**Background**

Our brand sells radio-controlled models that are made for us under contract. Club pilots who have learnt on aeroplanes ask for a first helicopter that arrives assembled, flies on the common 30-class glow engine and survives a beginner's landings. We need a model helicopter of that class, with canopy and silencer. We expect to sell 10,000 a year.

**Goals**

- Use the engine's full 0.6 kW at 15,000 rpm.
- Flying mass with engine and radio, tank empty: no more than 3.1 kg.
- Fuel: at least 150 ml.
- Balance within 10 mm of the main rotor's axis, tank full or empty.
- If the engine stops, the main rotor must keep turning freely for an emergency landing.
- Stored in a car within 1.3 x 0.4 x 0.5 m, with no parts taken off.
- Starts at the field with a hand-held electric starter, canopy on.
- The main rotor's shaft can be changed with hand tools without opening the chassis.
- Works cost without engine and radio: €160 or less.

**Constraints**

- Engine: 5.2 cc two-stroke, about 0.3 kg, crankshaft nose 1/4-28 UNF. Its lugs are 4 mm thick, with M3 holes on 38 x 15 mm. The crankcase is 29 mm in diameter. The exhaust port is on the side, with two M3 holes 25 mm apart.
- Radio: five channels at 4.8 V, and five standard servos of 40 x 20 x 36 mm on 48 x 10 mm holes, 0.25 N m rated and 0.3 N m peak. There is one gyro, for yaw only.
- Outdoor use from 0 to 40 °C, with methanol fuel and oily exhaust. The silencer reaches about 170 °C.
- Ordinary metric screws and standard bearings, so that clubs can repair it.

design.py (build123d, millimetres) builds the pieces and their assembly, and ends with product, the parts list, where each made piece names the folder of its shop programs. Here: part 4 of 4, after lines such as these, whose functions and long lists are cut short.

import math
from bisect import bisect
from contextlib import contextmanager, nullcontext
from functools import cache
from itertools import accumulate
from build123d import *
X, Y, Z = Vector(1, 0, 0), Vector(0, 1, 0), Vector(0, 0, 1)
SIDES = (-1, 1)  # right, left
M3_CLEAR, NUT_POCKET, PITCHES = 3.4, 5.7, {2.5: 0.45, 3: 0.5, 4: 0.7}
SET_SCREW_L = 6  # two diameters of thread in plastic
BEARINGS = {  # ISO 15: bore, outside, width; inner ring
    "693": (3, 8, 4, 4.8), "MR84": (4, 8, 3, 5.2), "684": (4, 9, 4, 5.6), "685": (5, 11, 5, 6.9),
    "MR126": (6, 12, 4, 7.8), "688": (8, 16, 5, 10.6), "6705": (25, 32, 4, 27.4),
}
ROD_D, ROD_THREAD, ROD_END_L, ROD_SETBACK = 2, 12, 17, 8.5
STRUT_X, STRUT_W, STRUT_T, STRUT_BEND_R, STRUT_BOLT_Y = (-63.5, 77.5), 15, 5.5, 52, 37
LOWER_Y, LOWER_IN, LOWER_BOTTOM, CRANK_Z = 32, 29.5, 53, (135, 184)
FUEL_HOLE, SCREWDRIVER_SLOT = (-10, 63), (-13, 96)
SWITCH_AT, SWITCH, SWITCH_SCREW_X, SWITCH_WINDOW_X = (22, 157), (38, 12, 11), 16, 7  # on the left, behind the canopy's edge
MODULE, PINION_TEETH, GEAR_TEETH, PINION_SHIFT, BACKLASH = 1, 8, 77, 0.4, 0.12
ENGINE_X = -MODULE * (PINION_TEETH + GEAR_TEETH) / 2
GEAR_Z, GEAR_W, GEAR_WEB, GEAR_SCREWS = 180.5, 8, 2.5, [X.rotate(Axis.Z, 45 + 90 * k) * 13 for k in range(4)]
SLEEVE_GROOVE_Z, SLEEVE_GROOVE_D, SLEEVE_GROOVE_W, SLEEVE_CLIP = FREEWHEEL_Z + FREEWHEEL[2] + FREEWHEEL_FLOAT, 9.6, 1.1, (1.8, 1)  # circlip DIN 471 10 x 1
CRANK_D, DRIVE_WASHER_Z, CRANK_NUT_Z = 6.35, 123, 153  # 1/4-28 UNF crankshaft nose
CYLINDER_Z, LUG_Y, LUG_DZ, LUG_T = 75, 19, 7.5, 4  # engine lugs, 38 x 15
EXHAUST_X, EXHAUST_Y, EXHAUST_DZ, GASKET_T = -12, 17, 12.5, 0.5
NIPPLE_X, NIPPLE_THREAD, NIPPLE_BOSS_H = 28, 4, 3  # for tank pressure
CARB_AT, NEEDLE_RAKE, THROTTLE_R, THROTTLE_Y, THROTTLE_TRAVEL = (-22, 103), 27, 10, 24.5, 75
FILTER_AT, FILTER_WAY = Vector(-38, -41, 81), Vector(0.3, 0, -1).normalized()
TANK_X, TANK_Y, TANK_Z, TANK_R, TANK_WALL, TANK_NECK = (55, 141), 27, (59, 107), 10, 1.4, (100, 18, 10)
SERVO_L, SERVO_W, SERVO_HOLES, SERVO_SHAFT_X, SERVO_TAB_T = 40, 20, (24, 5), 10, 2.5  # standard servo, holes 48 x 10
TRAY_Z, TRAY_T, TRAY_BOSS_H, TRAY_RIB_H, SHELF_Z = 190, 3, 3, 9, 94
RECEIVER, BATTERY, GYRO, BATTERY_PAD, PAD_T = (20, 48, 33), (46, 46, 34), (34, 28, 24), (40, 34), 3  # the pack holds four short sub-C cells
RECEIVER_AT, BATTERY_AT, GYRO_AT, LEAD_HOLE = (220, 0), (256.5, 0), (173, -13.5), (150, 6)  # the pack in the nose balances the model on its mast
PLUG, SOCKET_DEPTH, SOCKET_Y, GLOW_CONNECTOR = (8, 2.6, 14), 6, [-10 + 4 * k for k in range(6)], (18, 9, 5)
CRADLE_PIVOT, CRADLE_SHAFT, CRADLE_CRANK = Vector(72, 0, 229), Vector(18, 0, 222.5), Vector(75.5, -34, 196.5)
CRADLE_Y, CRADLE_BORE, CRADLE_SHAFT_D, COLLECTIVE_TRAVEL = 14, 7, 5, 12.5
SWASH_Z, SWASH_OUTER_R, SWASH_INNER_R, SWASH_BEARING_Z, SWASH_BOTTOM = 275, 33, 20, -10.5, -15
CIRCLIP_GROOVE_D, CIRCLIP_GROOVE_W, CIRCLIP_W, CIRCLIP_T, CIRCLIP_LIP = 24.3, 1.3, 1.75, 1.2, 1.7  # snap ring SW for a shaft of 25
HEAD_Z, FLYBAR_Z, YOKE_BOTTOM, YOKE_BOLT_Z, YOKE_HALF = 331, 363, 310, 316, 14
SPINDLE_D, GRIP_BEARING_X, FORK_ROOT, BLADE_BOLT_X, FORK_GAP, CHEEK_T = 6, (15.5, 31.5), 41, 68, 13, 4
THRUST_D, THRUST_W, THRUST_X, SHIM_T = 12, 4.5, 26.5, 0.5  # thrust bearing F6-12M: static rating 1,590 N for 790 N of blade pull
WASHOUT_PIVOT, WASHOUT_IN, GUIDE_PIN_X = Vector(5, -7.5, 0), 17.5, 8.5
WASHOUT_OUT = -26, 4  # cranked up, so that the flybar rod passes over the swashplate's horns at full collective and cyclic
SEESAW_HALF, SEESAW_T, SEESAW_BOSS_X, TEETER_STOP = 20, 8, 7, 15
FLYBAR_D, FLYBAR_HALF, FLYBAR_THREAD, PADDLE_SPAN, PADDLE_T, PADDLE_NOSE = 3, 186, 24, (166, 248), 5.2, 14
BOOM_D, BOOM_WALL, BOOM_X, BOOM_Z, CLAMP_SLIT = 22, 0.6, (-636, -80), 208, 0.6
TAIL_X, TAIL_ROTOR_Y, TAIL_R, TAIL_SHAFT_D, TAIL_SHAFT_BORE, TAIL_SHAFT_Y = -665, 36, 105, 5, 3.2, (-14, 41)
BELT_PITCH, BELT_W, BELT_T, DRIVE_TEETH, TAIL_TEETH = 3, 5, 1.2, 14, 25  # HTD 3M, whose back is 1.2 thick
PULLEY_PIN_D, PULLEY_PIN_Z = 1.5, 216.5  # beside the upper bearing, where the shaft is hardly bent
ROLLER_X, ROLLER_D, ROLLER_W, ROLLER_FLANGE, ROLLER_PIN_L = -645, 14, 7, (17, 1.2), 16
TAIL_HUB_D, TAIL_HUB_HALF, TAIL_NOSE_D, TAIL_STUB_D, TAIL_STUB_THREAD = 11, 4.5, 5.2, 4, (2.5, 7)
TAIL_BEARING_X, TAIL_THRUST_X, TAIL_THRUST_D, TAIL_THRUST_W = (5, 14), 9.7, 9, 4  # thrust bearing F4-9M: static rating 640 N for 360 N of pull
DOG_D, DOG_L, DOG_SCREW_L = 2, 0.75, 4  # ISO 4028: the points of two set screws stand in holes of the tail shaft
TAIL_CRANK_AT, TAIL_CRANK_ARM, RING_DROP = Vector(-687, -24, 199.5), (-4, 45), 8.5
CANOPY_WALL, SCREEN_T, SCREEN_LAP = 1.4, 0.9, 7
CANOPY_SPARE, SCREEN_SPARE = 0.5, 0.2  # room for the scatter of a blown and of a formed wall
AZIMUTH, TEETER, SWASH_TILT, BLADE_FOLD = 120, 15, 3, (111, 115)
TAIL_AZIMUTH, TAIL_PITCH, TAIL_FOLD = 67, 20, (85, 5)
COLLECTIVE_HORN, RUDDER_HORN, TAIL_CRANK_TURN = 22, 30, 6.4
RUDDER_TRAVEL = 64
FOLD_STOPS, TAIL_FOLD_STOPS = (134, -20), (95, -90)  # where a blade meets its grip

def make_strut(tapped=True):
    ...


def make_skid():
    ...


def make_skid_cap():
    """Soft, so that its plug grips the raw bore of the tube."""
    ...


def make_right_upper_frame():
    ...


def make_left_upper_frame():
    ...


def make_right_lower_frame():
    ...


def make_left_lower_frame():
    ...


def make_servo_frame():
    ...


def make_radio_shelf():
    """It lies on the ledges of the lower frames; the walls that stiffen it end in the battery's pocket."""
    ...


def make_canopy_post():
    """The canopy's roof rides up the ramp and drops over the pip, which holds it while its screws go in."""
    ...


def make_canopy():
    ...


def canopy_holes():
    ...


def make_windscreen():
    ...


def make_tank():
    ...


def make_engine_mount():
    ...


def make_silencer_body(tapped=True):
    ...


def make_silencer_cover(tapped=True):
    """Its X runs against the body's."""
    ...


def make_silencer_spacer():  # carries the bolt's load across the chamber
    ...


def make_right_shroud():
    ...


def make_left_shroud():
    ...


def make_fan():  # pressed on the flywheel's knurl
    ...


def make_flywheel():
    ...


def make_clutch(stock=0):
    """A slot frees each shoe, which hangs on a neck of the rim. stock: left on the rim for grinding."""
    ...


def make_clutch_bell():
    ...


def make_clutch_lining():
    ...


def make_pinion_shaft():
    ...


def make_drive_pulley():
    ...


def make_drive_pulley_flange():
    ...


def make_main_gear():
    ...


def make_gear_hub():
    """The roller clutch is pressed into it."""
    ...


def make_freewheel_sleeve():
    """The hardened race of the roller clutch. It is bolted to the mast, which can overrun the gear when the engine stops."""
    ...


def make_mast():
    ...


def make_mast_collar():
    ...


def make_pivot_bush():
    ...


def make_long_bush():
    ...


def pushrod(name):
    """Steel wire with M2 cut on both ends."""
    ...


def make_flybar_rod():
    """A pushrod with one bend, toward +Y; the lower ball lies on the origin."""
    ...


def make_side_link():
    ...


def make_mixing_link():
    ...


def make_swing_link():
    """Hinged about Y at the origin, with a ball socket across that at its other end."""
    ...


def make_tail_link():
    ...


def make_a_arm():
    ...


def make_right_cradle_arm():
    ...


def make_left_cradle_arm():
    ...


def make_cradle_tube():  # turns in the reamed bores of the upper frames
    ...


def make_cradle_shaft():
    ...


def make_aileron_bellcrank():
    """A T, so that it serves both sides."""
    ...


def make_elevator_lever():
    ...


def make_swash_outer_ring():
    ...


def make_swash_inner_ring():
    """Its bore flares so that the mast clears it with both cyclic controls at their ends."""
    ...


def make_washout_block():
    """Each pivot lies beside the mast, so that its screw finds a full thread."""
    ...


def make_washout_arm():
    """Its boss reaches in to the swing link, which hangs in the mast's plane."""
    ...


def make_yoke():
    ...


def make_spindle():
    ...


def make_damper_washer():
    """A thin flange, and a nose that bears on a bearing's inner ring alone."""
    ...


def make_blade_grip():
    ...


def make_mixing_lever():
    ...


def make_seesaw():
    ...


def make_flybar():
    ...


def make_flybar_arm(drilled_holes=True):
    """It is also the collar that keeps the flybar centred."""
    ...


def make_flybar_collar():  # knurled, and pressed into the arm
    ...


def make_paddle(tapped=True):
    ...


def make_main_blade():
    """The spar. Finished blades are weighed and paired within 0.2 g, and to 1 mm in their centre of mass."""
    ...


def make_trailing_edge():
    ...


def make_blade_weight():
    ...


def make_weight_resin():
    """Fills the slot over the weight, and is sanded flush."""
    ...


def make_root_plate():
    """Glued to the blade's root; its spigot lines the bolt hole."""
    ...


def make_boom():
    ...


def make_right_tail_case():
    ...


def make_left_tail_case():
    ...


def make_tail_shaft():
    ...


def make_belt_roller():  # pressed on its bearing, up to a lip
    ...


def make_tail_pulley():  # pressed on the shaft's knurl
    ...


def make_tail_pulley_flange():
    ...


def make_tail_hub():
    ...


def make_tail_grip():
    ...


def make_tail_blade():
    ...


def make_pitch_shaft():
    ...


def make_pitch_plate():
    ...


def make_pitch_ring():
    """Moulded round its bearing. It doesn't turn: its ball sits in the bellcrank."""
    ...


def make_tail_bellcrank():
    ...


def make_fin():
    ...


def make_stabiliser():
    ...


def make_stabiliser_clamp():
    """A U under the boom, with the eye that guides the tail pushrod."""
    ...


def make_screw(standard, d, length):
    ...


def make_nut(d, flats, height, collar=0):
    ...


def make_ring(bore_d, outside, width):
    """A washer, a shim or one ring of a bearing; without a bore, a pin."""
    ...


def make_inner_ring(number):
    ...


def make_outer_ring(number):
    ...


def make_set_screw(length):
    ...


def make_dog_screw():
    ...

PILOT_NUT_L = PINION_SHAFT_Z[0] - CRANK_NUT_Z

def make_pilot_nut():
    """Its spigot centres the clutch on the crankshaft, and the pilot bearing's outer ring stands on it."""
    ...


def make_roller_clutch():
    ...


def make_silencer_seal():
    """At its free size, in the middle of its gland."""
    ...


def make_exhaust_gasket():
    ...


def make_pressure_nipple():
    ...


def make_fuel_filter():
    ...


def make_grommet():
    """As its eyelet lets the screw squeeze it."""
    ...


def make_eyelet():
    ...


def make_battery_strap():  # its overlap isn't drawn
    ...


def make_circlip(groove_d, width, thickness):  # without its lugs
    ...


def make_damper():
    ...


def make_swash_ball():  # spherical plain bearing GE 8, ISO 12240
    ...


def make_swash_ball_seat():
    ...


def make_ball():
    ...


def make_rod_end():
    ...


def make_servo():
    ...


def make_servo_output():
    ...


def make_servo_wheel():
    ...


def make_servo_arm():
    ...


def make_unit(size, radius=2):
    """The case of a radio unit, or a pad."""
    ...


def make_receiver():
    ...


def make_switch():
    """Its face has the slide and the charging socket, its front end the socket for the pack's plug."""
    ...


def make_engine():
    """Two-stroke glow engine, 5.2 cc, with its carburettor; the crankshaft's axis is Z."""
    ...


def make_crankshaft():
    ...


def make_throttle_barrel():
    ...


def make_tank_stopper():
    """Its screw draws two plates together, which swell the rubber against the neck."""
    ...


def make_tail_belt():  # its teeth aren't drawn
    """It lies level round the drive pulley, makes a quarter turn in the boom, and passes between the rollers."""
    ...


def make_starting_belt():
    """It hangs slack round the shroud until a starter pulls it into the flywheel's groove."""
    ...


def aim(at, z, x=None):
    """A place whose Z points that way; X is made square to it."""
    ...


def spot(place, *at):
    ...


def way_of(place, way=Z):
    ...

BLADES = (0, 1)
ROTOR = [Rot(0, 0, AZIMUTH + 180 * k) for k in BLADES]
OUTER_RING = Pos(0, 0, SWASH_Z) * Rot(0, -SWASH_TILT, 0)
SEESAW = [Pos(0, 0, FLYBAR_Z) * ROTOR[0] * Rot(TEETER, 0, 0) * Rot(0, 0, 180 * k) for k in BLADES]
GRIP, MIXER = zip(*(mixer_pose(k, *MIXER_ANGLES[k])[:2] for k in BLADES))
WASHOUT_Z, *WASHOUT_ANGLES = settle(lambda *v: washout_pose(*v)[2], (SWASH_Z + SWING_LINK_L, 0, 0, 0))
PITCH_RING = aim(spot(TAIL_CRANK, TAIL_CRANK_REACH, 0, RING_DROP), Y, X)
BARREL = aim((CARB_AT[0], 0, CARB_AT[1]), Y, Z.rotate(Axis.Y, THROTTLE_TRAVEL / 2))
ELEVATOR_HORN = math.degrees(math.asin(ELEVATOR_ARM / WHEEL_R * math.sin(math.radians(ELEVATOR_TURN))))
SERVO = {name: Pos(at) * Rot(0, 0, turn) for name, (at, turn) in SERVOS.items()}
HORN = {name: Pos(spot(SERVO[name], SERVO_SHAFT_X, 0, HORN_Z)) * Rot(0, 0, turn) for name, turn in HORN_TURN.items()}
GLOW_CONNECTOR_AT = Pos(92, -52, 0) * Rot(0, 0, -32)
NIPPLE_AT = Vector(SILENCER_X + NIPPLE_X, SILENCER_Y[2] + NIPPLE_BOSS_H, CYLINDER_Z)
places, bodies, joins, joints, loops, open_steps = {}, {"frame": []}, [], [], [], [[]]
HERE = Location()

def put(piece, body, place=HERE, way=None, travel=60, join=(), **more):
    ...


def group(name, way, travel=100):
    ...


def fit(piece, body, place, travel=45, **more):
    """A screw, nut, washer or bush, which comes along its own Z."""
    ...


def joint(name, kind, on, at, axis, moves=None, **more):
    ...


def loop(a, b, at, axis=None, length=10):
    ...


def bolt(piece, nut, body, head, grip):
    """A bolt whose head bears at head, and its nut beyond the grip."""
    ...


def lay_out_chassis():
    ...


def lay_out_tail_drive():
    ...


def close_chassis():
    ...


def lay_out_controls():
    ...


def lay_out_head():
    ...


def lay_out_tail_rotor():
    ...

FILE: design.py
def lay_out_blades_and_canopy():
    for k in BLADES:
        name, hinge = f"blade {k + 1}", GRIP[k] * Pos(BLADE_BOLT_X, 0, 0)
        place = hinge * Rot(0, 0, -BLADE_FOLD[k])
        with group(name, way_of(hinge, X)):
            blade = put("Main blade", name, place)
            put("Trailing edge", name, place, way_of(place, Y), join=(blade, "glue"))
            put("Blade weight", name, place, -way_of(place))
            put("Weight resin", name, place, in_place="poured", join=(blade, "glue"))
            for turn in (0, 180):
                fit("Root plate", name, place * Rot(0, turn, 0), join=(blade, "glue"))
        bolt("Screw M4x28", "Locknut M4", f"grip {k + 1}", hinge * Pos(0, 0, FORK_GAP / 2 + CHEEK_T), FORK_GAP + 2 * CHEEK_T)
        joint(f"blade fold {k + 1}", "hinge", f"grip {k + 1}", hinge.position, way_of(hinge), name, range=[BLADE_FOLD[k] - s for s in FOLD_STOPS], holds_by=[f"Root plate-{2 * k + 1}", f"Blade grip-{k + 1}"])
    holes = canopy_holes()
    with group("canopy", [X * 20, -Z * 2, X * 300]):
        put("Canopy", "frame", join=("Canopy post-1", "snap"))
        put("Windscreen", "frame", HERE, Vector(0.7, 0, 1), 150)
        for at, way, _ in holes[:2]:
            bolt("Screw M2x5", "Nut M2", "frame", aim(at + way * (SCREEN_T + SCREEN_SPARE), way, Y), SCREEN_T + SCREEN_SPARE + CANOPY_WALL + CANOPY_SPARE)
    for (at, way, _), screw in zip(holes[2:], ("Tapping screw 2x6", "Tapping screw 2.9x9.5")):
        fit(screw, "frame", aim(at, way))
    put("Glow connector", "frame", GLOW_CONNECTOR_AT, X)


# ---------------------------------------------------------------- product

if __name__ == "__main__":
    for stage in (lay_out_chassis, lay_out_tail_drive, close_chassis, lay_out_controls, lay_out_head, lay_out_tail_rotor, lay_out_blades_and_canopy):
        stage()

    def copies(piece, shape):
        return [place * shape for place in places[piece]]

    assembly = Compound(children=[
        *copies("Right upper frame", make_right_upper_frame()),  # Right upper frame
        *copies("Left upper frame", make_left_upper_frame()),  # Left upper frame
        *copies("Right lower frame", make_right_lower_frame()),  # Right lower frame
        *copies("Left lower frame", make_left_lower_frame()),  # Left lower frame
        *copies("Servo frame", make_servo_frame()),  # Servo frame
        *copies("Radio shelf", make_radio_shelf()),  # Radio shelf
        *copies("Canopy post", make_canopy_post()),  # Canopy post
        *copies("Right shroud", make_right_shroud()),  # Right shroud
        *copies("Left shroud", make_left_shroud()),  # Left shroud
        *copies("Fan", make_fan()),  # Fan
        *copies("Swash outer ring", make_swash_outer_ring()),  # Swash outer ring
        *copies("Swash inner ring", make_swash_inner_ring()),  # Swash inner ring
        *copies("Washout block", make_washout_block()),  # Washout block
        *copies("Washout arm", make_washout_arm()),  # Washout arm
        *copies("Yoke", make_yoke()),  # Yoke
        *copies("Blade grip", make_blade_grip()),  # Blade grip
        *copies("Seesaw", make_seesaw()),  # Seesaw
        *copies("Flybar arm", make_flybar_arm()),  # Flybar arm
        *copies("Right tail case", make_right_tail_case()),  # Right tail case
        *copies("Left tail case", make_left_tail_case()),  # Left tail case
        *copies("Tail grip", make_tail_grip()),  # Tail grip
        *copies("Pitch ring", make_pitch_ring()),  # Pitch ring
        *copies("Pitch plate", make_pitch_plate()),  # Pitch plate
        *copies("Stabiliser clamp", make_stabiliser_clamp()),  # Stabiliser clamp
        *copies("Elevator lever", make_elevator_lever()),  # Elevator lever
        *copies("Strut", make_strut()),  # Strut
        *copies("Right cradle arm", make_right_cradle_arm()),  # Right cradle arm
        *copies("Left cradle arm", make_left_cradle_arm()),  # Left cradle arm
        *copies("Aileron bellcrank", make_aileron_bellcrank()),  # Aileron bellcrank
        *copies("A-arm", make_a_arm()),  # A-arm
        *copies("Side link", make_side_link()),  # Side link
        *copies("Mixing lever", make_mixing_lever()),  # Mixing lever
        *copies("Mixing link", make_mixing_link()),  # Mixing link
        *copies("Tail bellcrank", make_tail_bellcrank()),  # Tail bellcrank
        *copies("Drive pulley", make_drive_pulley()),  # Drive pulley
        *copies("Tail pulley", make_tail_pulley()),  # Tail pulley
        *copies("Drive pulley flange", make_drive_pulley_flange()),  # Drive pulley flange
        *copies("Tail pulley flange", make_tail_pulley_flange()),  # Tail pulley flange
        *copies("Belt roller", make_belt_roller()),  # Belt roller
        *copies("Swing link", make_swing_link()),  # Swing link
        *copies("Tail link", make_tail_link()),  # Tail link
        *copies("Main gear", make_main_gear()),  # Main gear
        *copies("Skid cap", make_skid_cap()),  # Skid cap
        *copies("Paddle", make_paddle()),  # Paddle
        *copies("Tail blade", make_tail_blade()),  # Tail blade
        *copies("Root plate", make_root_plate()),  # Root plate
        *copies("Fin", make_fin()),  # Fin
        *copies("Stabiliser", make_stabiliser()),  # Stabiliser
        *copies("Canopy", make_canopy()),  # Canopy
        *copies("Windscreen", make_windscreen()),  # Windscreen
        *copies("Tank", make_tank()),  # Tank
        *copies("Main blade", make_main_blade()),  # Main blade
        *copies("Trailing edge", make_trailing_edge()),  # Trailing edge
        *copies("Blade weight", make_blade_weight()),  # Blade weight
        *copies("Skid", make_skid()),  # Skid
        *copies("Boom", make_boom()),  # Boom
        *copies("Engine mount", make_engine_mount()),  # Engine mount
        *copies("Flywheel", make_flywheel()),  # Flywheel
        *copies("Clutch bell", make_clutch_bell()),  # Clutch bell
        *copies("Silencer body", make_silencer_body()),  # Silencer body
        *copies("Silencer cover", make_silencer_cover()),  # Silencer cover
        *copies("Silencer spacer", make_silencer_spacer()),  # Silencer spacer
        *copies("Clutch", make_clutch()),  # Clutch
        *copies("Clutch lining", make_clutch_lining()),  # Clutch lining
        *copies("Pinion shaft", make_pinion_shaft()),  # Pinion shaft
        *copies("Mast", make_mast()),  # Mast
        *copies("Gear hub", make_gear_hub()),  # Gear hub
        *copies("Freewheel sleeve", make_freewheel_sleeve()),  # Freewheel sleeve
        *copies("Spindle", make_spindle()),  # Spindle
        *copies("Cradle shaft", make_cradle_shaft()),  # Cradle shaft
        *copies("Cradle tube", make_cradle_tube()),  # Cradle tube
        *copies("Tail shaft", make_tail_shaft()),  # Tail shaft
        *copies("Mast collar", make_mast_collar()),  # Mast collar
        *copies("Tail hub", make_tail_hub()),  # Tail hub
        *copies("Damper washer", make_damper_washer()),  # Damper washer
        *copies("Pivot bush", make_pivot_bush()),  # Pivot bush
        *copies("Long bush", make_long_bush()),  # Long bush
        *copies("Pitch shaft", make_pitch_shaft()),  # Pitch shaft
        *copies("Flybar", make_flybar()),  # Flybar
        *copies("Flybar collar", make_flybar_collar()),  # Flybar collar
        *copies("Elevator rod", pushrod("Elevator rod")),  # Elevator rod
        *copies("Collective rod", pushrod("Collective rod")),  # Collective rod
        *copies("Throttle rod", pushrod("Throttle rod")),  # Throttle rod
        *copies("Tail pushrod", pushrod("Tail pushrod")),  # Tail pushrod
        *copies("Aileron rod", pushrod("Aileron rod")),  # Aileron rod
        *copies("Pitch rod", pushrod("Pitch rod")),  # Pitch rod
        *copies("Flybar rod", make_flybar_rod()),  # Flybar rod
        *copies("Engine", make_engine()),  # Engine
        *copies("Crankshaft", make_crankshaft()),  # Crankshaft
        *copies("Throttle barrel", make_throttle_barrel()),  # Throttle barrel
        *copies("Pilot nut", make_pilot_nut()),  # Pilot nut
        *copies("Roller clutch", make_roller_clutch()),  # Roller clutch
        *copies("Exhaust gasket", make_exhaust_gasket()),  # Exhaust gasket
        *copies("Silencer seal", make_silencer_seal()),  # Silencer seal
        *copies("Pressure nipple", make_pressure_nipple()),  # Pressure nipple
        *copies("Fuel filter", make_fuel_filter()),  # Fuel filter
        *copies("Weight resin", make_weight_resin()),  # Weight resin
        *copies("Tank stopper", make_tank_stopper()),  # Tank stopper
        *copies("Tail belt", make_tail_belt()),  # Tail belt
        *copies("Starting belt", make_starting_belt()),  # Starting belt
        *copies("Servo", make_servo()),  # Servo
        *copies("Servo output", make_servo_output()),  # Servo output
        *copies("Servo wheel", make_servo_wheel()),  # Servo wheel
        *copies("Servo arm", make_servo_arm()),  # Servo arm
        *copies("Grommet", make_grommet()),  # Grommet
        *copies("Eyelet", make_eyelet()),  # Eyelet
        *copies("Receiver plug", make_unit(PLUG, 0.5)),  # Receiver plug
        *copies("Glow connector", make_unit(GLOW_CONNECTOR, 1)),  # Glow connector
        *copies("Receiver", make_receiver()),  # Receiver
        *copies("Battery", make_unit(BATTERY, 11)),  # Battery
        *copies("Gyro", make_unit(GYRO)),  # Gyro
        *copies("Receiver pad", make_unit((*RECEIVER[:2], PAD_T))),  # Receiver pad
        *copies("Battery pad", make_unit((*BATTERY_PAD, PAD_T))),  # Battery pad
        *copies("Gyro pad", make_unit((*GYRO[:2], PAD_T))),  # Gyro pad
        *copies("Battery strap", make_battery_strap()),  # Battery strap
        *copies("Switch", make_switch()),  # Switch
        *copies("Rod end", make_rod_end()),  # Rod end
        *copies("Rod end ball", make_ball()),  # Rod end ball
        *copies("Ball", make_ball()),  # Ball
        *copies("Swash ball", make_swash_ball()),  # Swash ball
        *copies("Swash ball seat", make_swash_ball_seat()),  # Swash ball seat
        *copies("Damper", make_damper()),  # Damper
        *copies("Thrust housing race", make_ring(SPINDLE_D + 0.2, THRUST_D, THRUST_W / 2)),  # Thrust housing race
        *copies("Thrust shaft race", make_ring(SPINDLE_D, THRUST_D - 0.2, THRUST_W / 2)),  # Thrust shaft race
        *copies("Tail thrust housing race", make_ring(TAIL_STUB_D + 0.2, TAIL_THRUST_D, TAIL_THRUST_W / 2)),  # Tail thrust housing race
        *copies("Tail thrust shaft race", make_ring(TAIL_STUB_D, TAIL_THRUST_D - 0.2, TAIL_THRUST_W / 2)),  # Tail thrust shaft race
        *copies("Inner ring MR84", make_inner_ring("MR84")),  # Inner ring MR84
        *copies("Outer ring MR84", make_outer_ring("MR84")),  # Outer ring MR84
        *copies("Inner ring 684", make_inner_ring("684")),  # Inner ring 684
        *copies("Outer ring 684", make_outer_ring("684")),  # Outer ring 684
        *copies("Inner ring MR126", make_inner_ring("MR126")),  # Inner ring MR126
        *copies("Outer ring MR126", make_outer_ring("MR126")),  # Outer ring MR126
        *copies("Inner ring 693", make_inner_ring("693")),  # Inner ring 693
        *copies("Outer ring 693", make_outer_ring("693")),  # Outer ring 693
        *copies("Circlip", make_circlip(CIRCLIP_GROOVE_D, CIRCLIP_W, CIRCLIP_T)),  # Circlip
        *copies("Sleeve circlip", make_circlip(SLEEVE_GROOVE_D, *SLEEVE_CLIP)),  # Sleeve circlip
        *copies("Inner ring 685", make_inner_ring("685")),  # Inner ring 685
        *copies("Outer ring 685", make_outer_ring("685")),  # Outer ring 685
        *copies("Inner ring 688", make_inner_ring("688")),  # Inner ring 688
        *copies("Outer ring 688", make_outer_ring("688")),  # Outer ring 688
        *copies("Inner ring 6705", make_inner_ring("6705")),  # Inner ring 6705
        *copies("Outer ring 6705", make_outer_ring("6705")),  # Outer ring 6705
        *copies("Screw M2.5x6", make_screw("ISO4762", 2.5, 6)),  # Screw M2.5x6
        *copies("Screw M2.5x10", make_screw("ISO4762", 2.5, 10)),  # Screw M2.5x10
        *copies("Screw M3x10", make_screw("ISO4762", 3, 10)),  # Screw M3x10
        *copies("Screw M3x14", make_screw("ISO4762", 3, 14)),  # Screw M3x14
        *copies("Screw M3x18", make_screw("ISO4762", 3, 18)),  # Screw M3x18
        *copies("Screw M3x22", make_screw("ISO4762", 3, 22)),  # Screw M3x22
        *copies("Screw M3x30", make_screw("ISO4762", 3, 30)),  # Screw M3x30
        *copies("Screw M3x35", make_screw("ISO4762", 3, 35)),  # Screw M3x35
        *copies("Screw M3x45", make_screw("ISO4762", 3, 45)),  # Screw M3x45
        *copies("Screw M3x55", make_screw("ISO4762", 3, 55)),  # Screw M3x55
        *copies("Screw M4x8", make_screw("ISO4762", 4, 8)),  # Screw M4x8
        *copies("Screw M4x28", make_screw("ISO4762", 4, 28)),  # Screw M4x28
        *copies("Button screw M3x8", make_screw("ISO7380", 3, 8)),  # Button screw M3x8
        *copies("Button screw M3x10", make_screw("ISO7380", 3, 10)),  # Button screw M3x10
        *copies("Screw M2x5", make_screw("ISO7045", 2, 5)),  # Screw M2x5
        *copies("Screw M2x10", make_screw("ISO7045", 2, 10)),  # Screw M2x10
        *copies("Tapping screw 2x6", make_screw("TAPPING", 2, 6)),  # Tapping screw 2x6
        *copies("Tapping screw 2x10", make_screw("TAPPING", 2, 10)),  # Tapping screw 2x10
        *copies("Tapping screw 2x12", make_screw("TAPPING", 2, 12)),  # Tapping screw 2x12
        *copies("Tapping screw 2.5x10", make_screw("TAPPING", 2.5, 10)),  # Tapping screw 2.5x10
        *copies("Tapping screw 2.5x14", make_screw("TAPPING", 2.5, 14)),  # Tapping screw 2.5x14
        *copies("Tapping screw 2.9x9.5", make_screw("TAPPING", 2.9, 9.5)),  # Tapping screw 2.9x9.5
        *copies("Tapping screw 2.9x25", make_screw("TAPPING", 2.9, 25)),  # Tapping screw 2.9x25
        *copies("Set screw M3x3", make_set_screw(3)),  # Set screw M3x3
        *copies("Set screw M3x4", make_set_screw(4)),  # Set screw M3x4
        *copies("Set screw M3x6", make_set_screw(SET_SCREW_L)),  # Set screw M3x6
        *copies("Dog screw M3x4", make_dog_screw()),  # Dog screw M3x4
        *copies("Locknut M3", make_nut(3, 5.5, 2.4, 1.6)),  # Locknut M3
        *copies("Locknut M4", make_nut(4, 7, 3.2, 1.8)),  # Locknut M4
        *copies("Nut M3", make_nut(3, 5.5, 2.4)),  # Nut M3
        *copies("Nut M2", make_nut(2, 4, 1.6)),  # Nut M2
        *copies("Washer M3", make_ring(3.2, 7, 0.5)),  # Washer M3
        *copies("Washer M2.5", make_ring(2.7, 6, 0.5)),  # Washer M2.5
        *copies("Small washer M2.5", make_ring(2.7, 5, SHIM_T)),  # Small washer M2.5
        *copies("Shim 4x5.5", make_ring(4.05, 5.5, TAIL_BEARING_X[1] - TAIL_THRUST_X - TAIL_THRUST_W)),  # Shim 4x5.5
        *copies("Shim 4x8", make_ring(4.05, 8, SHIM_T)),  # Shim 4x8
        *copies("Shim 6x8", make_ring(6.05, 8, SHIM_T)),  # Shim 6x8
        *copies("Pin 3x16", make_ring(0, 3, ROLLER_PIN_L)),  # Pin 3x16
        *copies("Spring pin 1.5x10", make_ring(0, PULLEY_PIN_D, 10)),  # Spring pin 1.5x10
        *copies("Grooved pin 2x20", make_ring(0, 2, 20)),  # Grooved pin 2x20
        *copies("Grooved pin 3x16", make_ring(0, 3, 16)),  # Grooved pin 3x16
    ])

    def made(folder, material, finish):
        return {"folder": folder, "material": material, "finish": finish}

    def unit(name, material, finish, grams, *threads):
        return {"bought": name, "material": material, "finish": finish, "grams": grams, **({"threads": list(threads)} if threads else {})}

    def rings(number, *grams):
        name = "ball bearing {}ZZ {} x {} x {}".format(number, *BEARINGS[number])
        return {f"{ring} ring {number}": unit(name, "steel", "steel", mass) for ring, mass in zip(("Inner", "Outer"), grams)}

    def thread(male, d, pitch, start, end):
        return {"male": male, "d": d, "pitch": pitch, "from": list(start), "to": list(end)}

    NYLON, ACETAL, ALUMINIUM, STEEL, SHAFT = "PA6-GF30", "acetal (POM)", "aluminium 6061-T6", "free-cutting steel 11SMnPb30", "hardened shaft steel"
    BLACK, WHITE, BLUE, CREAM = "#1e1e20 plastic", "#e4e1d2 plastic", "#7fa9dc plastic", "#f0ead6 paint"
    ENGINE, SERVO_UNIT, BALL_LINK, GE8 = "two-stroke glow motor 5.2 cc 0.6 kW with carburettor and glow plug 1.5 V 4 A", "standard servo 4.8 V 0.3 N m", "ball link M2 with 5 mm ball", "spherical plain bearing GE8"
    THRUST, TAIL_THRUST = "thrust ball bearing F6-12M 6 x 12 x 4.5", "thrust ball bearing F4-9M 4 x 9 x 4"
    port = EXHAUST_X - ENGINE_X

    unfolded = {f"{name} fold {k + 1}": fold[k] for name, fold in (("blade", BLADE_FOLD), ("tail", TAIL_FOLD)) for k in BLADES}
    centred = {"collective servo": -COLLECTIVE_HORN, "aileron servo": 0, "elevator servo": -round(ELEVATOR_HORN), "rudder servo": -RUDDER_HORN, "throttle servo": 0}
    running = {**unfolded, **centred, "teeter": -TEETER}
    servo_ranges = {"collective": [-2 * COLLECTIVE_HORN, 0], "aileron": [-25, 25], "elevator": [-43 - round(ELEVATOR_HORN), 43 - round(ELEVATOR_HORN)], "rudder": [-RUDDER_TRAVEL, 0], "throttle": [0, THROTTLE_TRAVEL]}
    linkage, joints = joints, []
    joint("rotor", "hinge", "frame", (0, 0, HEAD_Z), -Z, after=running)
    joint("main gear", "hinge", "frame", (0, 0, GEAR_Z), -Z)
    joint("pinion", "hinge", "frame", (ENGINE_X, 0, GEAR_Z), Z)
    joint("crankshaft", "hinge", "frame", (ENGINE_X, 0, CARB_AT[1]), Z)
    joint("tail rotor", "hinge", "frame", (TAIL_X, 0, BOOM_Z), -Y)
    for name, travel in servo_ranges.items():
        joint(f"{name} servo", "hinge", "frame", HORN[name].position, Z, range=travel, after={other: at for other, at in running.items() if other != f"{name} servo"})
    joint("throttle", "hinge", "frame", BARREL.position, -Y)
    joint("cradle", "hinge", "frame", CRADLE_PIVOT, Y)
    joint("elevator lever", "hinge", "cradle", CRADLE_SHAFT, -Y)
    joint("collective slide", "slide", "rotor", (0, 0, SWASH_Z), Z, "swash slider", range=[0, COLLECTIVE_TRAVEL])
    joint("swashplate", "ball", "swash slider", (0, 0, SWASH_Z), way_of(OUTER_RING), "swash inner ring")
    loop("swash outer ring", "swash inner ring", spot(OUTER_RING, 0, 0, SWASH_BEARING_Z + 2), way_of(OUTER_RING))
    joint("washout slide", "slide", "rotor", (0, 0, WASHOUT_Z), Z, "washout block", range=[-0.5, COLLECTIVE_TRAVEL * WASHOUT_OUT[0] / (WASHOUT_OUT[0] - WASHOUT_IN) + 0.5])
    joint("teeter", "hinge", "rotor", (0, 0, FLYBAR_Z), way_of(ROTOR[0], X), "seesaw", range=[-TEETER - TEETER_STOP, TEETER_STOP - TEETER], holds_by="load", after={**unfolded, **centred})
    joint("paddle pitch", "hinge", "seesaw", (0, 0, FLYBAR_Z), way_of(SEESAW[0], Y), "flybar")
    joint("tail bellcrank", "hinge", "frame", TAIL_CRANK_AT, Z)
    joint("pitch shaft", "turn-slide", "tail rotor", (TAIL_X, 0, BOOM_Z), Y, range=[-5.5, 0])
    joint("pitch ring", "hinge", "pitch shaft", PITCH_RING.position, Y)
    loops.append({"between": ["tail bellcrank", "pitch ring"], "type": "slot", "at": list(spot(PITCH_RING, 0, RING_DROP, 0)), "along": list(Z), "axis": list(X)})  # a ball in a plain bore
    while linkage:  # each joint after the one that carries it
        ready = [j for j in linkage if j["on"] in ["frame", *(k["moves"] for k in joints)]]
        joints, linkage = joints + ready, [j for j in linkage if j not in ready]

    def flying(rotor, seconds, **servos):
        return {"move": {**running, "throttle servo": THROTTLE_TRAVEL, **{f"{name} servo": at for name, at in servos.items()}, "rotor": rotor}, "seconds": seconds, "steady": True}

    def cable(d, finish, *points):
        points = [Vector(p) for p in points]
        ways = [(b - a).normalized() for a, b in zip(points[:1] + points, points[1:] + points[-1:])]
        return {"d": d, "finish": finish, "through": [["frame", list(p), list(way)] for p, way in zip(points, ways)]}

    def servo_lead(*points, socket=None):
        """Minus, plus and signal, side by side."""
        ends = () if socket is None else to_socket(socket)
        return [cable(1.1, finish, *(Vector(p) + Y * dy for p in points), *(p + X * dy for p in ends)) for dy, finish in ((-1.15, LEAD), (0, RED), (1.15, WHITE))]

    def to_socket(k):
        top = Vector(RECEIVER_AT[0], RECEIVER_AT[1] + SOCKET_Y[k], SHELF_Z + PAD_T + RECEIVER[2] - SOCKET_DEPTH + PLUG[2])
        return top + Vector(-2, 0, 7), top

    def from_servo(name):
        return [spot(SERVO[name], SERVO_L / 2 + out, 0, z) for out, z in ((0, -24), (4, -25.5))]

    # One rail, 4.8 V and 3 A at most, from the NiCd pack through the switch to the receiver's last socket.
    # The receiver feeds and commands the elevator, aileron, collective and throttle servos (0.5 A each), and the gyro, which
    # passes both on to the rudder servo. The switch, when off, connects the pack to its charging socket.
    # For starting, a 1.5 V cell outside lights the glow plug (4 A) through the connector: red to the plug's pin, black to the cylinder head.
    LEAD, RED, SILICONE, NYLON_TUBE = "black rubber", "#b02a22 plastic", "#b9bba8 plastic", "#e6e3d6 plastic"
    poles = (-0.7, LEAD), (0.7, RED)
    pack_plug, switch_back = Vector(SWITCH_AT[0] + SWITCH[0] / 2 + PLUG[2] - SOCKET_DEPTH, LOWER_IN - SWITCH[2] + 2.8, SWITCH_AT[1]), Vector(SWITCH_AT[0] + 8, LOWER_IN - SWITCH[2], SWITCH_AT[1])
    pack_poles = [Vector(BATTERY_AT[0] - 14, y, SHELF_Z + PAD_T + BATTERY[2]) for y in (-14, 14)]
    glow_ends = [(26.5, -7, 64), (32, -9, 61), (32, -14, 53)], [(34.5, 0, CYLINDER_Z), (40, -2, 71), (37, -10, 57)]
    gyro_back, gyro_front = (Vector(GYRO_AT[0] + side * GYRO[0] / 2, GYRO_AT[1], SHELF_Z + PAD_T + GYRO[2] * 2 / 3) for side in SIDES)
    cables = [
        *[cable(1.3, finish, pole, pole + Vector(-3, 3, 9), *(Vector(p) + Z * dz for p in ((226, 18, 152), (200, 20, 144), (150, 17, 139), (100, 15, 141), (72, 17, 152))), *(pack_plug + Vector(dx, 0, 4 * dz) for dx in (8, 0))) for (dz, finish), pole in zip(poles, pack_poles)],
        *[cable(1.3, finish, switch_back + Z * 4 * dz, *(Vector(p) + Z * dz for p in ((36, 12, 157), (60, 9, 152), (100, 10, 144), (150, 12, 143), (200, 11, 149))), *(p + X * 2 * dz for p in to_socket(5))) for dz, finish in poles],
        *[cable(1.3, finish, *start, *(Vector(p) + Vector(0, dy, dy / 2) for p in ((27, -20, 43), (36, -30, 28), (53, -42, 18), (72, -42, 5), spot(GLOW_CONNECTOR_AT, -GLOW_CONNECTOR[0] / 2, 0, 2.5)))) for (dy, finish), start in zip(poles, glow_ends)],
        *servo_lead(*from_servo("collective"), (150, -20, 150), (200, -11, 149), socket=0),
        *servo_lead(*from_servo("elevator"), (122, -3, 155), (148, -7, 151), (200, -6, 150), socket=1),
        *servo_lead(*from_servo("aileron"), (121, 3, 159), (130, 1, 155), (155, -2, 153), (200, -2, 151), socket=2),
        *servo_lead(*from_servo("throttle"), (152, 10, 73), (*LEAD_HOLE, 84), (*LEAD_HOLE, 104), (154, 4, 128), (175, 2, 143), (200, 2, 149), socket=3),
        *servo_lead(gyro_front, gyro_front + Vector(7, 2, 4), (201, -2, 132), (206, 6, 145), socket=4),
        *servo_lead(*from_servo("rudder"), (146, 22, 147), (146, 8, 134), (147, -8, 121), gyro_back),
        # aerial, in a tube that is tied to the right legs of the struts
        cable(3, NYLON_TUBE, (RECEIVER_AT[0] - RECEIVER[0] / 2, -19, 126), (185, -22, 127), (156, -25, 125), (130, -29, 120), (92, -37, 117), (66, -38, 115), (57, -40, 105), (70, -62, 78), (88, -102, 53), (88, -112, 45), (70, -112, 44), (31, -110, 52), (7, -110, 54), (-27, -110, 48), (-64, -109, 44), (-118, -105, 40), (-163, -104, 50)),
        *[cable(1.4, NYLON_TUBE, *((x + dx, -103.5 - out * 0.74, 37.5 + out * 0.67) for dx, out in ((0, -3.7), (8.5, -2), (8.5, 4), (0, 11.5), (-8.5, 4), (-8.5, -2), (0, -3.7)))) for x in STRUT_X],
        cable(4, SILICONE, (TANK_NECK[0], -4, 105), (98, -3, 92), (86, 0, 72), (74, 0, 65)),
        cable(7, "brass", (74, 0, 65), (64, 0, 64.5)),
        cable(5, SILICONE, (TANK_NECK[0], -4, 125), (TANK_NECK[0], -3, 143), (92, -7, 154), (80, -14, 155), (70, -20, 145), (54, -23, 113), (35, -25, 105), (14, -26, 107), (-4, -30, 114), (-22, -34, 116), (-34, -39, 111), FILTER_AT - FILTER_WAY * 14, FILTER_AT - FILTER_WAY * 2),
        cable(5, SILICONE, FILTER_AT + FILTER_WAY * 2, FILTER_AT + FILTER_WAY * 9, (-29, -42, 65), (-17, -40, 62), (FUEL_HOLE[0], -31, FUEL_HOLE[1]), (FUEL_HOLE[0], -21, 70), (-15, -17, 82), (CARB_AT[0], -14, CARB_AT[1] - 7)),
        cable(5, SILICONE, (TANK_NECK[0], 4, 125), (101, 4, 143), (93, 3, 154), (79, 2, 156), (68, 4, 149), (60, 11, 130), (52, 20, 122), (42, 36, 118), (34, 72, 104), (30, 96, 100), (24, 101, 89), (18, 95, 79), NIPPLE_AT + Y * 13, NIPPLE_AT + Y * 2.5),
    ]

    product = {
        "name": "Radio-controlled glow helicopter",
        "yearly": 10000,
        "pieces": {
            "Right upper frame": made("right_upper_frame", NYLON, BLACK),
            "Left upper frame": made("left_upper_frame", NYLON, BLACK),
            "Right lower frame": made("right_lower_frame", NYLON, BLACK),
            "Left lower frame": made("left_lower_frame", NYLON, BLACK),
            "Servo frame": made("servo_frame", NYLON, BLACK),
            "Radio shelf": made("radio_shelf", NYLON, BLACK),
            "Canopy post": made("canopy_post", NYLON, BLACK),
            "Right shroud": made("right_shroud", NYLON, BLACK),
            "Left shroud": made("left_shroud", NYLON, BLACK),
            "Fan": made("fan", NYLON, BLACK),
            "Swash outer ring": made("swash_outer_ring", NYLON, BLACK),
            "Swash inner ring": made("swash_inner_ring", NYLON, BLACK),
            "Washout block": made("washout_block", NYLON, BLACK),
            "Washout arm": made("washout_arm", NYLON, BLACK),
            "Yoke": made("yoke", NYLON, BLACK),
            "Blade grip": made("blade_grip", NYLON, BLACK),
            "Seesaw": made("seesaw", NYLON, BLACK),
            "Flybar arm": made("flybar_arm", NYLON, BLACK),
            "Right tail case": made("right_tail_case", NYLON, BLACK),
            "Left tail case": made("left_tail_case", NYLON, BLACK),
            "Tail grip": made("tail_grip", NYLON, BLACK),
            "Pitch ring": made("pitch_ring", NYLON, BLACK),
            "Pitch plate": made("pitch_plate", NYLON, BLACK),
            "Stabiliser clamp": made("stabiliser_clamp", NYLON, BLACK),
            "Elevator lever": made("elevator_lever", NYLON, BLACK),
            "Strut": made("strut", NYLON, "#2e2c2a plastic"),
            "Right cradle arm": made("right_cradle_arm", NYLON, "#8a8688 plastic"),
            "Left cradle arm": made("left_cradle_arm", NYLON, "#8a8688 plastic"),
            "Aileron bellcrank": made("aileron_bellcrank", ACETAL, WHITE),

            "A-arm": made("a_arm", ACETAL, WHITE),
            "Side link": made("side_link", ACETAL, WHITE),
            "Mixing lever": made("mixing_lever", ACETAL, WHITE),
            "Mixing link": made("mixing_link", ACETAL, WHITE),
            "Tail bellcrank": made("tail_bellcrank", ACETAL, WHITE),
            "Drive pulley": made("drive_pulley", ACETAL, WHITE),
            "Tail pulley": made("tail_pulley", ACETAL, WHITE),
            "Drive pulley flange": made("drive_pulley_flange", ACETAL, WHITE),
            "Tail pulley flange": made("tail_pulley_flange", ACETAL, WHITE),
            "Belt roller": made("belt_roller", ACETAL, WHITE),
            "Swing link": made("swing_link", ACETAL, BLACK),
            "Tail link": made("tail_link", ACETAL, BLACK),
            "Main gear": made("main_gear", ACETAL, "#3a3a3a plastic"),
            "Skid cap": made("skid_cap", "TPE", BLACK),
            "Paddle": {**made("paddle", NYLON, "#45474a plastic"), "threads": [thread(False, FLYBAR_D, 0.5, (0, 0, 0), (FLYBAR_HALF - PADDLE_SPAN[0] + 1.5, 0, 0))]},
            "Tail blade": made("tail_blade", "PA6", WHITE),
            "Root plate": made("root_plate", NYLON, BLACK),
            "Fin": made("fin", "PP", BLUE),
            "Stabiliser": made("stabiliser", "PP", BLUE),
            "Canopy": made("canopy", "PP", BLUE),
            "Windscreen": made("windscreen", "PETG", "#33282b plastic"),
            "Tank": made("tank", "HDPE", "#eceade plastic"),
            "Main blade": made("main_blade", "beech", CREAM),
            "Trailing edge": made("trailing_edge", "cedar", CREAM),
            "Blade weight": made("blade_weight", "brass C360", "brass"),
            "Skid": made("skid", "aluminium 6063-T6", "aluminium"),
            "Boom": made("boom", ALUMINIUM, "aluminium"),
            "Engine mount": made("engine_mount", "aluminium 6063-T6", "aluminium"),
            "Flywheel": made("flywheel", ALUMINIUM, "#1e1e20 anodised"),
            "Clutch bell": made("clutch_bell", ALUMINIUM, "#1e1e20 anodised"),
            "Silencer body": made("silencer_body", "aluminium A380", "aluminium"),
            "Silencer cover": made("silencer_cover", "aluminium A380", "aluminium"),
            "Silencer spacer": made("silencer_spacer", "stainless steel 304", "steel"),
            "Clutch": made("clutch", "steel C45", "blackened steel"),
            "Clutch lining": made("clutch_lining", "phenolic laminate", "#6b4a2b plastic"),
            "Pinion shaft": made("pinion_shaft", "case-hardening steel 16MnCr5", "blackened steel"),
            "Mast": made("mast", SHAFT, "blackened steel"),
            "Gear hub": made("gear_hub", ALUMINIUM, "#1e1e20 anodised"),
            "Freewheel sleeve": made("freewheel_sleeve", "bearing steel 100Cr6", "blackened steel"),
            "Spindle": made("spindle", SHAFT, "steel"),
            "Cradle shaft": made("cradle_shaft", STEEL, "steel"),
            "Cradle tube": made("cradle_tube", "brass C360", "brass"),
            "Tail shaft": made("tail_shaft", "steel C45", "blackened steel"),
            "Mast collar": made("mast_collar", STEEL, "zinc steel"),
            "Tail hub": made("tail_hub", STEEL, "zinc steel"),
            "Damper washer": made("damper_washer", "brass C360", "brass"),
            "Pivot bush": made("pivot_bush", "brass C360", "nickel"),
            "Long bush": made("long_bush", "brass C360", "nickel"),
            "Pitch shaft": made("pitch_shaft", "stainless steel 304", "steel"),
            "Flybar": {**made("flybar", "stainless steel 304", "steel"), "threads": [thread(True, FLYBAR_D, 0.5, (0, s * FLYBAR_HALF, 0), (0, s * (FLYBAR_HALF - FLYBAR_THREAD), 0)) for s in SIDES]},
            "Flybar collar": made("flybar_collar", STEEL, "zinc steel"),
            "Elevator rod": made("elevator_rod", "stainless steel 304", "steel"),
            "Collective rod": made("collective_rod", "stainless steel 304", "steel"),
            "Throttle rod": made("throttle_rod", "stainless steel 304", "steel"),
            "Tail pushrod": made("tail_pushrod", "stainless steel 304", "steel"),
            "Aileron rod": made("aileron_rod", "stainless steel 304", "steel"),
            "Pitch rod": made("pitch_rod", "stainless steel 304", "steel"),
            "Flybar rod": made("flybar_rod", "stainless steel 304", "steel"),
            "Engine": unit(ENGINE, "aluminium", "aluminium", 235, *(thread(False, 3, 0.5, *((port, EXHAUST_Y - depth, CYLINDER_Z + s * EXHAUST_DZ) for depth in (0, 7))) for s in SIDES)),
            "Crankshaft": unit(ENGINE, "steel", "steel", 45, thread(True, CRANK_D, 0.907, (0, 0, CRANK_NUT_Z - 8), (0, 0, CRANK_NUT_Z + 7))),
            "Throttle barrel": unit(ENGINE, "aluminium", "aluminium", 5),
            "Pilot nut": unit("clutch pilot nut 1/4-28 UNF with 8 mm spigot", "steel", "steel", 3, thread(False, CRANK_D, 0.907, (0, 0, 0), (0, 0, PILOT_NUT_L))),
            "Roller clutch": unit("drawn-cup roller clutch with bearings HFL1022 10 x 14 x 22, 5.3 N m", "steel", "steel", 8),
            "Exhaust gasket": unit("exhaust gasket 0.5 mm for the engine's port", "fibre", "#6b4a2b plastic", 0.3),
            "Silencer seal": unit("O-ring 70 x 2, FKM", "rubber FKM", "black rubber", 1.3),
            "Pressure nipple": unit("pressure nipple M4 with barb for 5 mm fuel tube", "brass", "brass", 1.2, thread(True, NIPPLE_THREAD, PITCHES[NIPPLE_THREAD], (0, 0, 0), (0, 0, -4.5))),
            "Fuel filter": unit("in-line fuel filter with two barbs for 5 mm fuel tube", "brass", "brass", 1.2),
            "Weight resin": unit("epoxy resin", "resin", CREAM, 1.8),
            "Tank stopper": unit("expanding tank stopper 16 mm with clamp screw and two brass pipes", "silicone", "black rubber", 5),
            "Tail belt": unit("toothed belt HTD 3M 1305 x 5", "rubber", "black rubber", 14),
            "Starting belt": unit("starting belt 7 x 3, 350 long", "rubber", "#8a4526 plastic", 9),
            "Servo": unit(SERVO_UNIT, "ABS", BLACK, 43),
            "Servo output": unit(SERVO_UNIT, "PA6", WHITE, 1),
            "Servo wheel": unit("splined servo wheel 25 mm", "PA6", WHITE, 1.5),
            "Servo arm": unit("splined servo arm 39 mm", "PA6", WHITE, 1),
            "Grommet": unit("servo grommet for a 4.3 mm lug", "rubber NBR", "black rubber", 0.1),
            "Eyelet": unit("servo eyelet 3 x 5", "brass", "brass", 0.15),
            "Receiver plug": unit("keyed three-pin servo plug", "PA6", BLACK, 0.5),
            "Glow connector": unit("keyed two-pin connector 1.5 V 4 A", "PA6", BLACK, 1),
            "Receiver": unit("five-channel radio receiver 4.8 V", "ABS", BLACK, 45),
            "Battery": unit("NiCd battery pack 4.8 V 1000 mAh with PTC fuse", "ABS", "#2a4f9a plastic", 170),
            "Gyro": unit("yaw-rate gyro sensor 4.8 V", "ABS", BLACK, 70),
            "Receiver pad": unit("double-sided foam tape 3 mm, receiver size", "foam", "#d8d8d0 plastic", 0.5),
            "Battery pad": unit("double-sided foam tape 3 mm, battery size", "foam", "#d8d8d0 plastic", 0.5),
            "Gyro pad": unit("double-sided foam tape 3 mm, gyro size", "foam", "#d8d8d0 plastic", 0.5),
            "Battery strap": unit("hook-and-loop strap 12 x 220", "fabric", "black fabric", 2),
            "Switch": unit("slide switch 4.8 V 3 A with charging socket", "ABS", BLACK, 10),
            "Rod end": unit(BALL_LINK, "acetal (POM)", WHITE, 0.3, thread(False, ROD_D, 0.4, (ROD_END_L, 0, 0), (ROD_END_L - 10.5, 0, 0))),
            "Rod end ball": unit(BALL_LINK, "brass", "nickel", 0.4),
            "Ball": unit("link ball 5 mm", "brass", "nickel", 0.4),
            "Swash ball": unit(GE8, "steel", "steel", 4),
            "Swash ball seat": unit(GE8, "steel", "steel", 4),
            "Damper": {"bought": "ORING 6x2.5"},
            "Thrust housing race": unit(THRUST, "steel", "steel", 1.1),
            "Thrust shaft race": unit(THRUST, "steel", "steel", 1.1),
            "Tail thrust housing race": unit(TAIL_THRUST, "steel", "steel", 0.6),
            "Tail thrust shaft race": unit(TAIL_THRUST, "steel", "steel", 0.6),
            **rings("693", 0.3, 0.5),
            **rings("MR84", 0.2, 0.4),
            **rings("MR126", 0.6, 1.1),
            **rings("6705", 2.8, 4.3),
            "Circlip": {**unit("snap ring SW 25 x 1.2", "spring steel", "blackened steel", 1.3), "flexible": True},
            "Sleeve circlip": {**unit("circlip DIN 471 10 x 1", "spring steel", "blackened steel", 0.35), "flexible": True},
            "Inner ring 685": {"bought": "BEARING 685"},
            "Outer ring 685": {"bought": "BEARING 685"},
            "Inner ring 688": {"bought": "BEARING 688"},
            "Outer ring 688": {"bought": "BEARING 688"},
            "Inner ring 684": {"bought": "BEARING 684"},
            "Outer ring 684": {"bought": "BEARING 684"},
            "Screw M2.5x6": {"bought": "ISO4762 M2.5x6"},
            "Screw M2.5x10": {"bought": "ISO4762 M2.5x10"},
            "Screw M3x10": {"bought": "ISO4762 M3x10"},
            "Screw M3x14": {"bought": "ISO4762 M3x14"},
            "Screw M3x18": {"bought": "ISO4762 M3x18"},
            "Screw M3x22": {"bought": "ISO4762 M3x22"},
            "Screw M3x30": {"bought": "ISO4762 M3x30"},
            "Screw M3x35": {"bought": "ISO4762 M3x35"},
            "Screw M3x45": {"bought": "ISO4762 M3x45"},
            "Screw M3x55": {"bought": "ISO4762 M3x55"},
            "Screw M4x8": {"bought": "ISO4762 M4x8"},
            "Screw M4x28": {"bought": "ISO4762 M4x28"},
            "Button screw M3x8": {"bought": "ISO7380 M3x8"},
            "Button screw M3x10": {"bought": "ISO7380 M3x10"},
            "Screw M2x5": {"bought": "ISO7045 M2x5"},
            "Screw M2x10": {"bought": "ISO7045 M2x10"},
            "Tapping screw 2x6": {"bought": "TAPPING 2x6"},
            "Tapping screw 2x10": {"bought": "TAPPING 2x10"},
            "Tapping screw 2x12": {"bought": "TAPPING 2x12"},
            "Tapping screw 2.5x10": {"bought": "TAPPING 2.5x10"},
            "Tapping screw 2.5x14": {"bought": "TAPPING 2.5x14"},
            "Tapping screw 2.9x9.5": {"bought": "TAPPING 2.9x9.5"},
            "Tapping screw 2.9x25": {"bought": "TAPPING 2.9x25"},
            "Set screw M3x3": {"bought": "ISO4026 M3x3"},
            "Set screw M3x4": {"bought": "ISO4026 M3x4"},
            "Set screw M3x6": {"bought": "ISO4026 M3x6"},
            "Dog screw M3x4": unit("set screw with dog point ISO 4028 M3 x 4", "steel", "blackened steel", 0.15, thread(True, 3, 0.5, (0, 0, 0), (0, 0, DOG_L - DOG_SCREW_L))),
            "Locknut M3": {"bought": "ISO10511 M3"},
            "Locknut M4": {"bought": "ISO10511 M4"},
            "Nut M3": {"bought": "ISO4032 M3"},
            "Nut M2": {"bought": "ISO4032 M2"},
            "Washer M3": {"bought": "ISO7089 M3"},
            "Washer M2.5": {"bought": "ISO7089 M2.5"},
            "Small washer M2.5": unit("washer ISO 7092 M2.5", "steel", "steel", 0.05),
            "Shim 4x5.5": unit("shim ring 4 x 5.5 x 0.3", "steel", "steel", 0.03),
            "Shim 4x8": unit("shim ring 4 x 8 x 0.5", "steel", "steel", 0.15),
            "Shim 6x8": unit("shim ring 6 x 8 x 0.5", "steel", "steel", 0.09),
            "Pin 3x16": {"bought": "ISO2338 3x16"},
            "Spring pin 1.5x10": unit("spring pin ISO 8752 1.5 x 10", "spring steel", "steel", 0.1),
            "Grooved pin 2x20": unit("grooved pin ISO 8745 2 x 20", "steel", "steel", 0.5),
            "Grooved pin 3x16": unit("grooved pin ISO 8742 3 x 16", "steel", "steel", 0.9),
        },
        "bodies": bodies,
        "joins": joins,
        "joints": joints,
        "loops": loops,
        "stops": [{"joint": "teeter", "at": at, "between": ["Seesaw-1", "Yoke-1"]} for at in (-TEETER - TEETER_STOP, TEETER_STOP - TEETER)],
        "couples": [
            {"follows": "main gear", "drive": "rotor", "ratio": 1, "between": ["Roller clutch-1", "Freewheel sleeve-1"], "friction": True},  # the freewheel, locked as it is under power
            {"follows": "pinion", "drive": "main gear", "ratio": GEAR_TEETH / PINION_TEETH, "between": ["Pinion shaft-1", "Main gear-1"]},
            {"follows": "crankshaft", "drive": "pinion", "ratio": 1, "between": ["Clutch-1", "Clutch lining-1"], "friction": True},  # a centrifugal clutch, which the engine drives and which is open at idle
            {"follows": "tail rotor", "drive": "pinion", "between": ["Tail pulley-1", "Drive pulley-1"], "belt": "Tail belt-1", "ratio": DRIVE_TEETH / TAIL_TEETH},
        ],
        "drives": [
            {"joint": "rotor", "by": ["Engine-1", "Crankshaft-1"], "rated": 3.3, "peak": 3.6, "speed": 9300},  # 0.6 kW at 15,000 rpm, through 77 : 8
            *[{"joint": f"{name} servo", "by": [f"Servo-{k}", f"Servo output-{k}"], "rated": 0.25, "peak": 0.3, "speed": 300} for k, name in enumerate(("collective", "rudder", "elevator", "aileron", "throttle"), 1)],
        ],
        "balances": True,
        "cables": cables,
        "order": open_steps[0],
        "show": [
            {"move": {**unfolded, **dict.fromkeys(centred, 0), "teeter": 0}, "seconds": 1.5},
            flying(30, 1),
            flying(150, 1.3, collective=-2 * COLLECTIVE_HORN),
            flying(270, 1.3, collective=-30, elevator=-45, aileron=15, rudder=-RUDDER_TRAVEL),
            flying(390, 1.3, elevator=10, aileron=-15, rudder=0),
        ],
        "spec": {
            "grams": 2800,
            "volts": 4.8,  # the radio's; the engine burns methanol
            "hot": {"Silencer body-1": 170, "Silencer cover-1": 170},  # a glow engine's silencer, in the rotor's wash
        },
    }
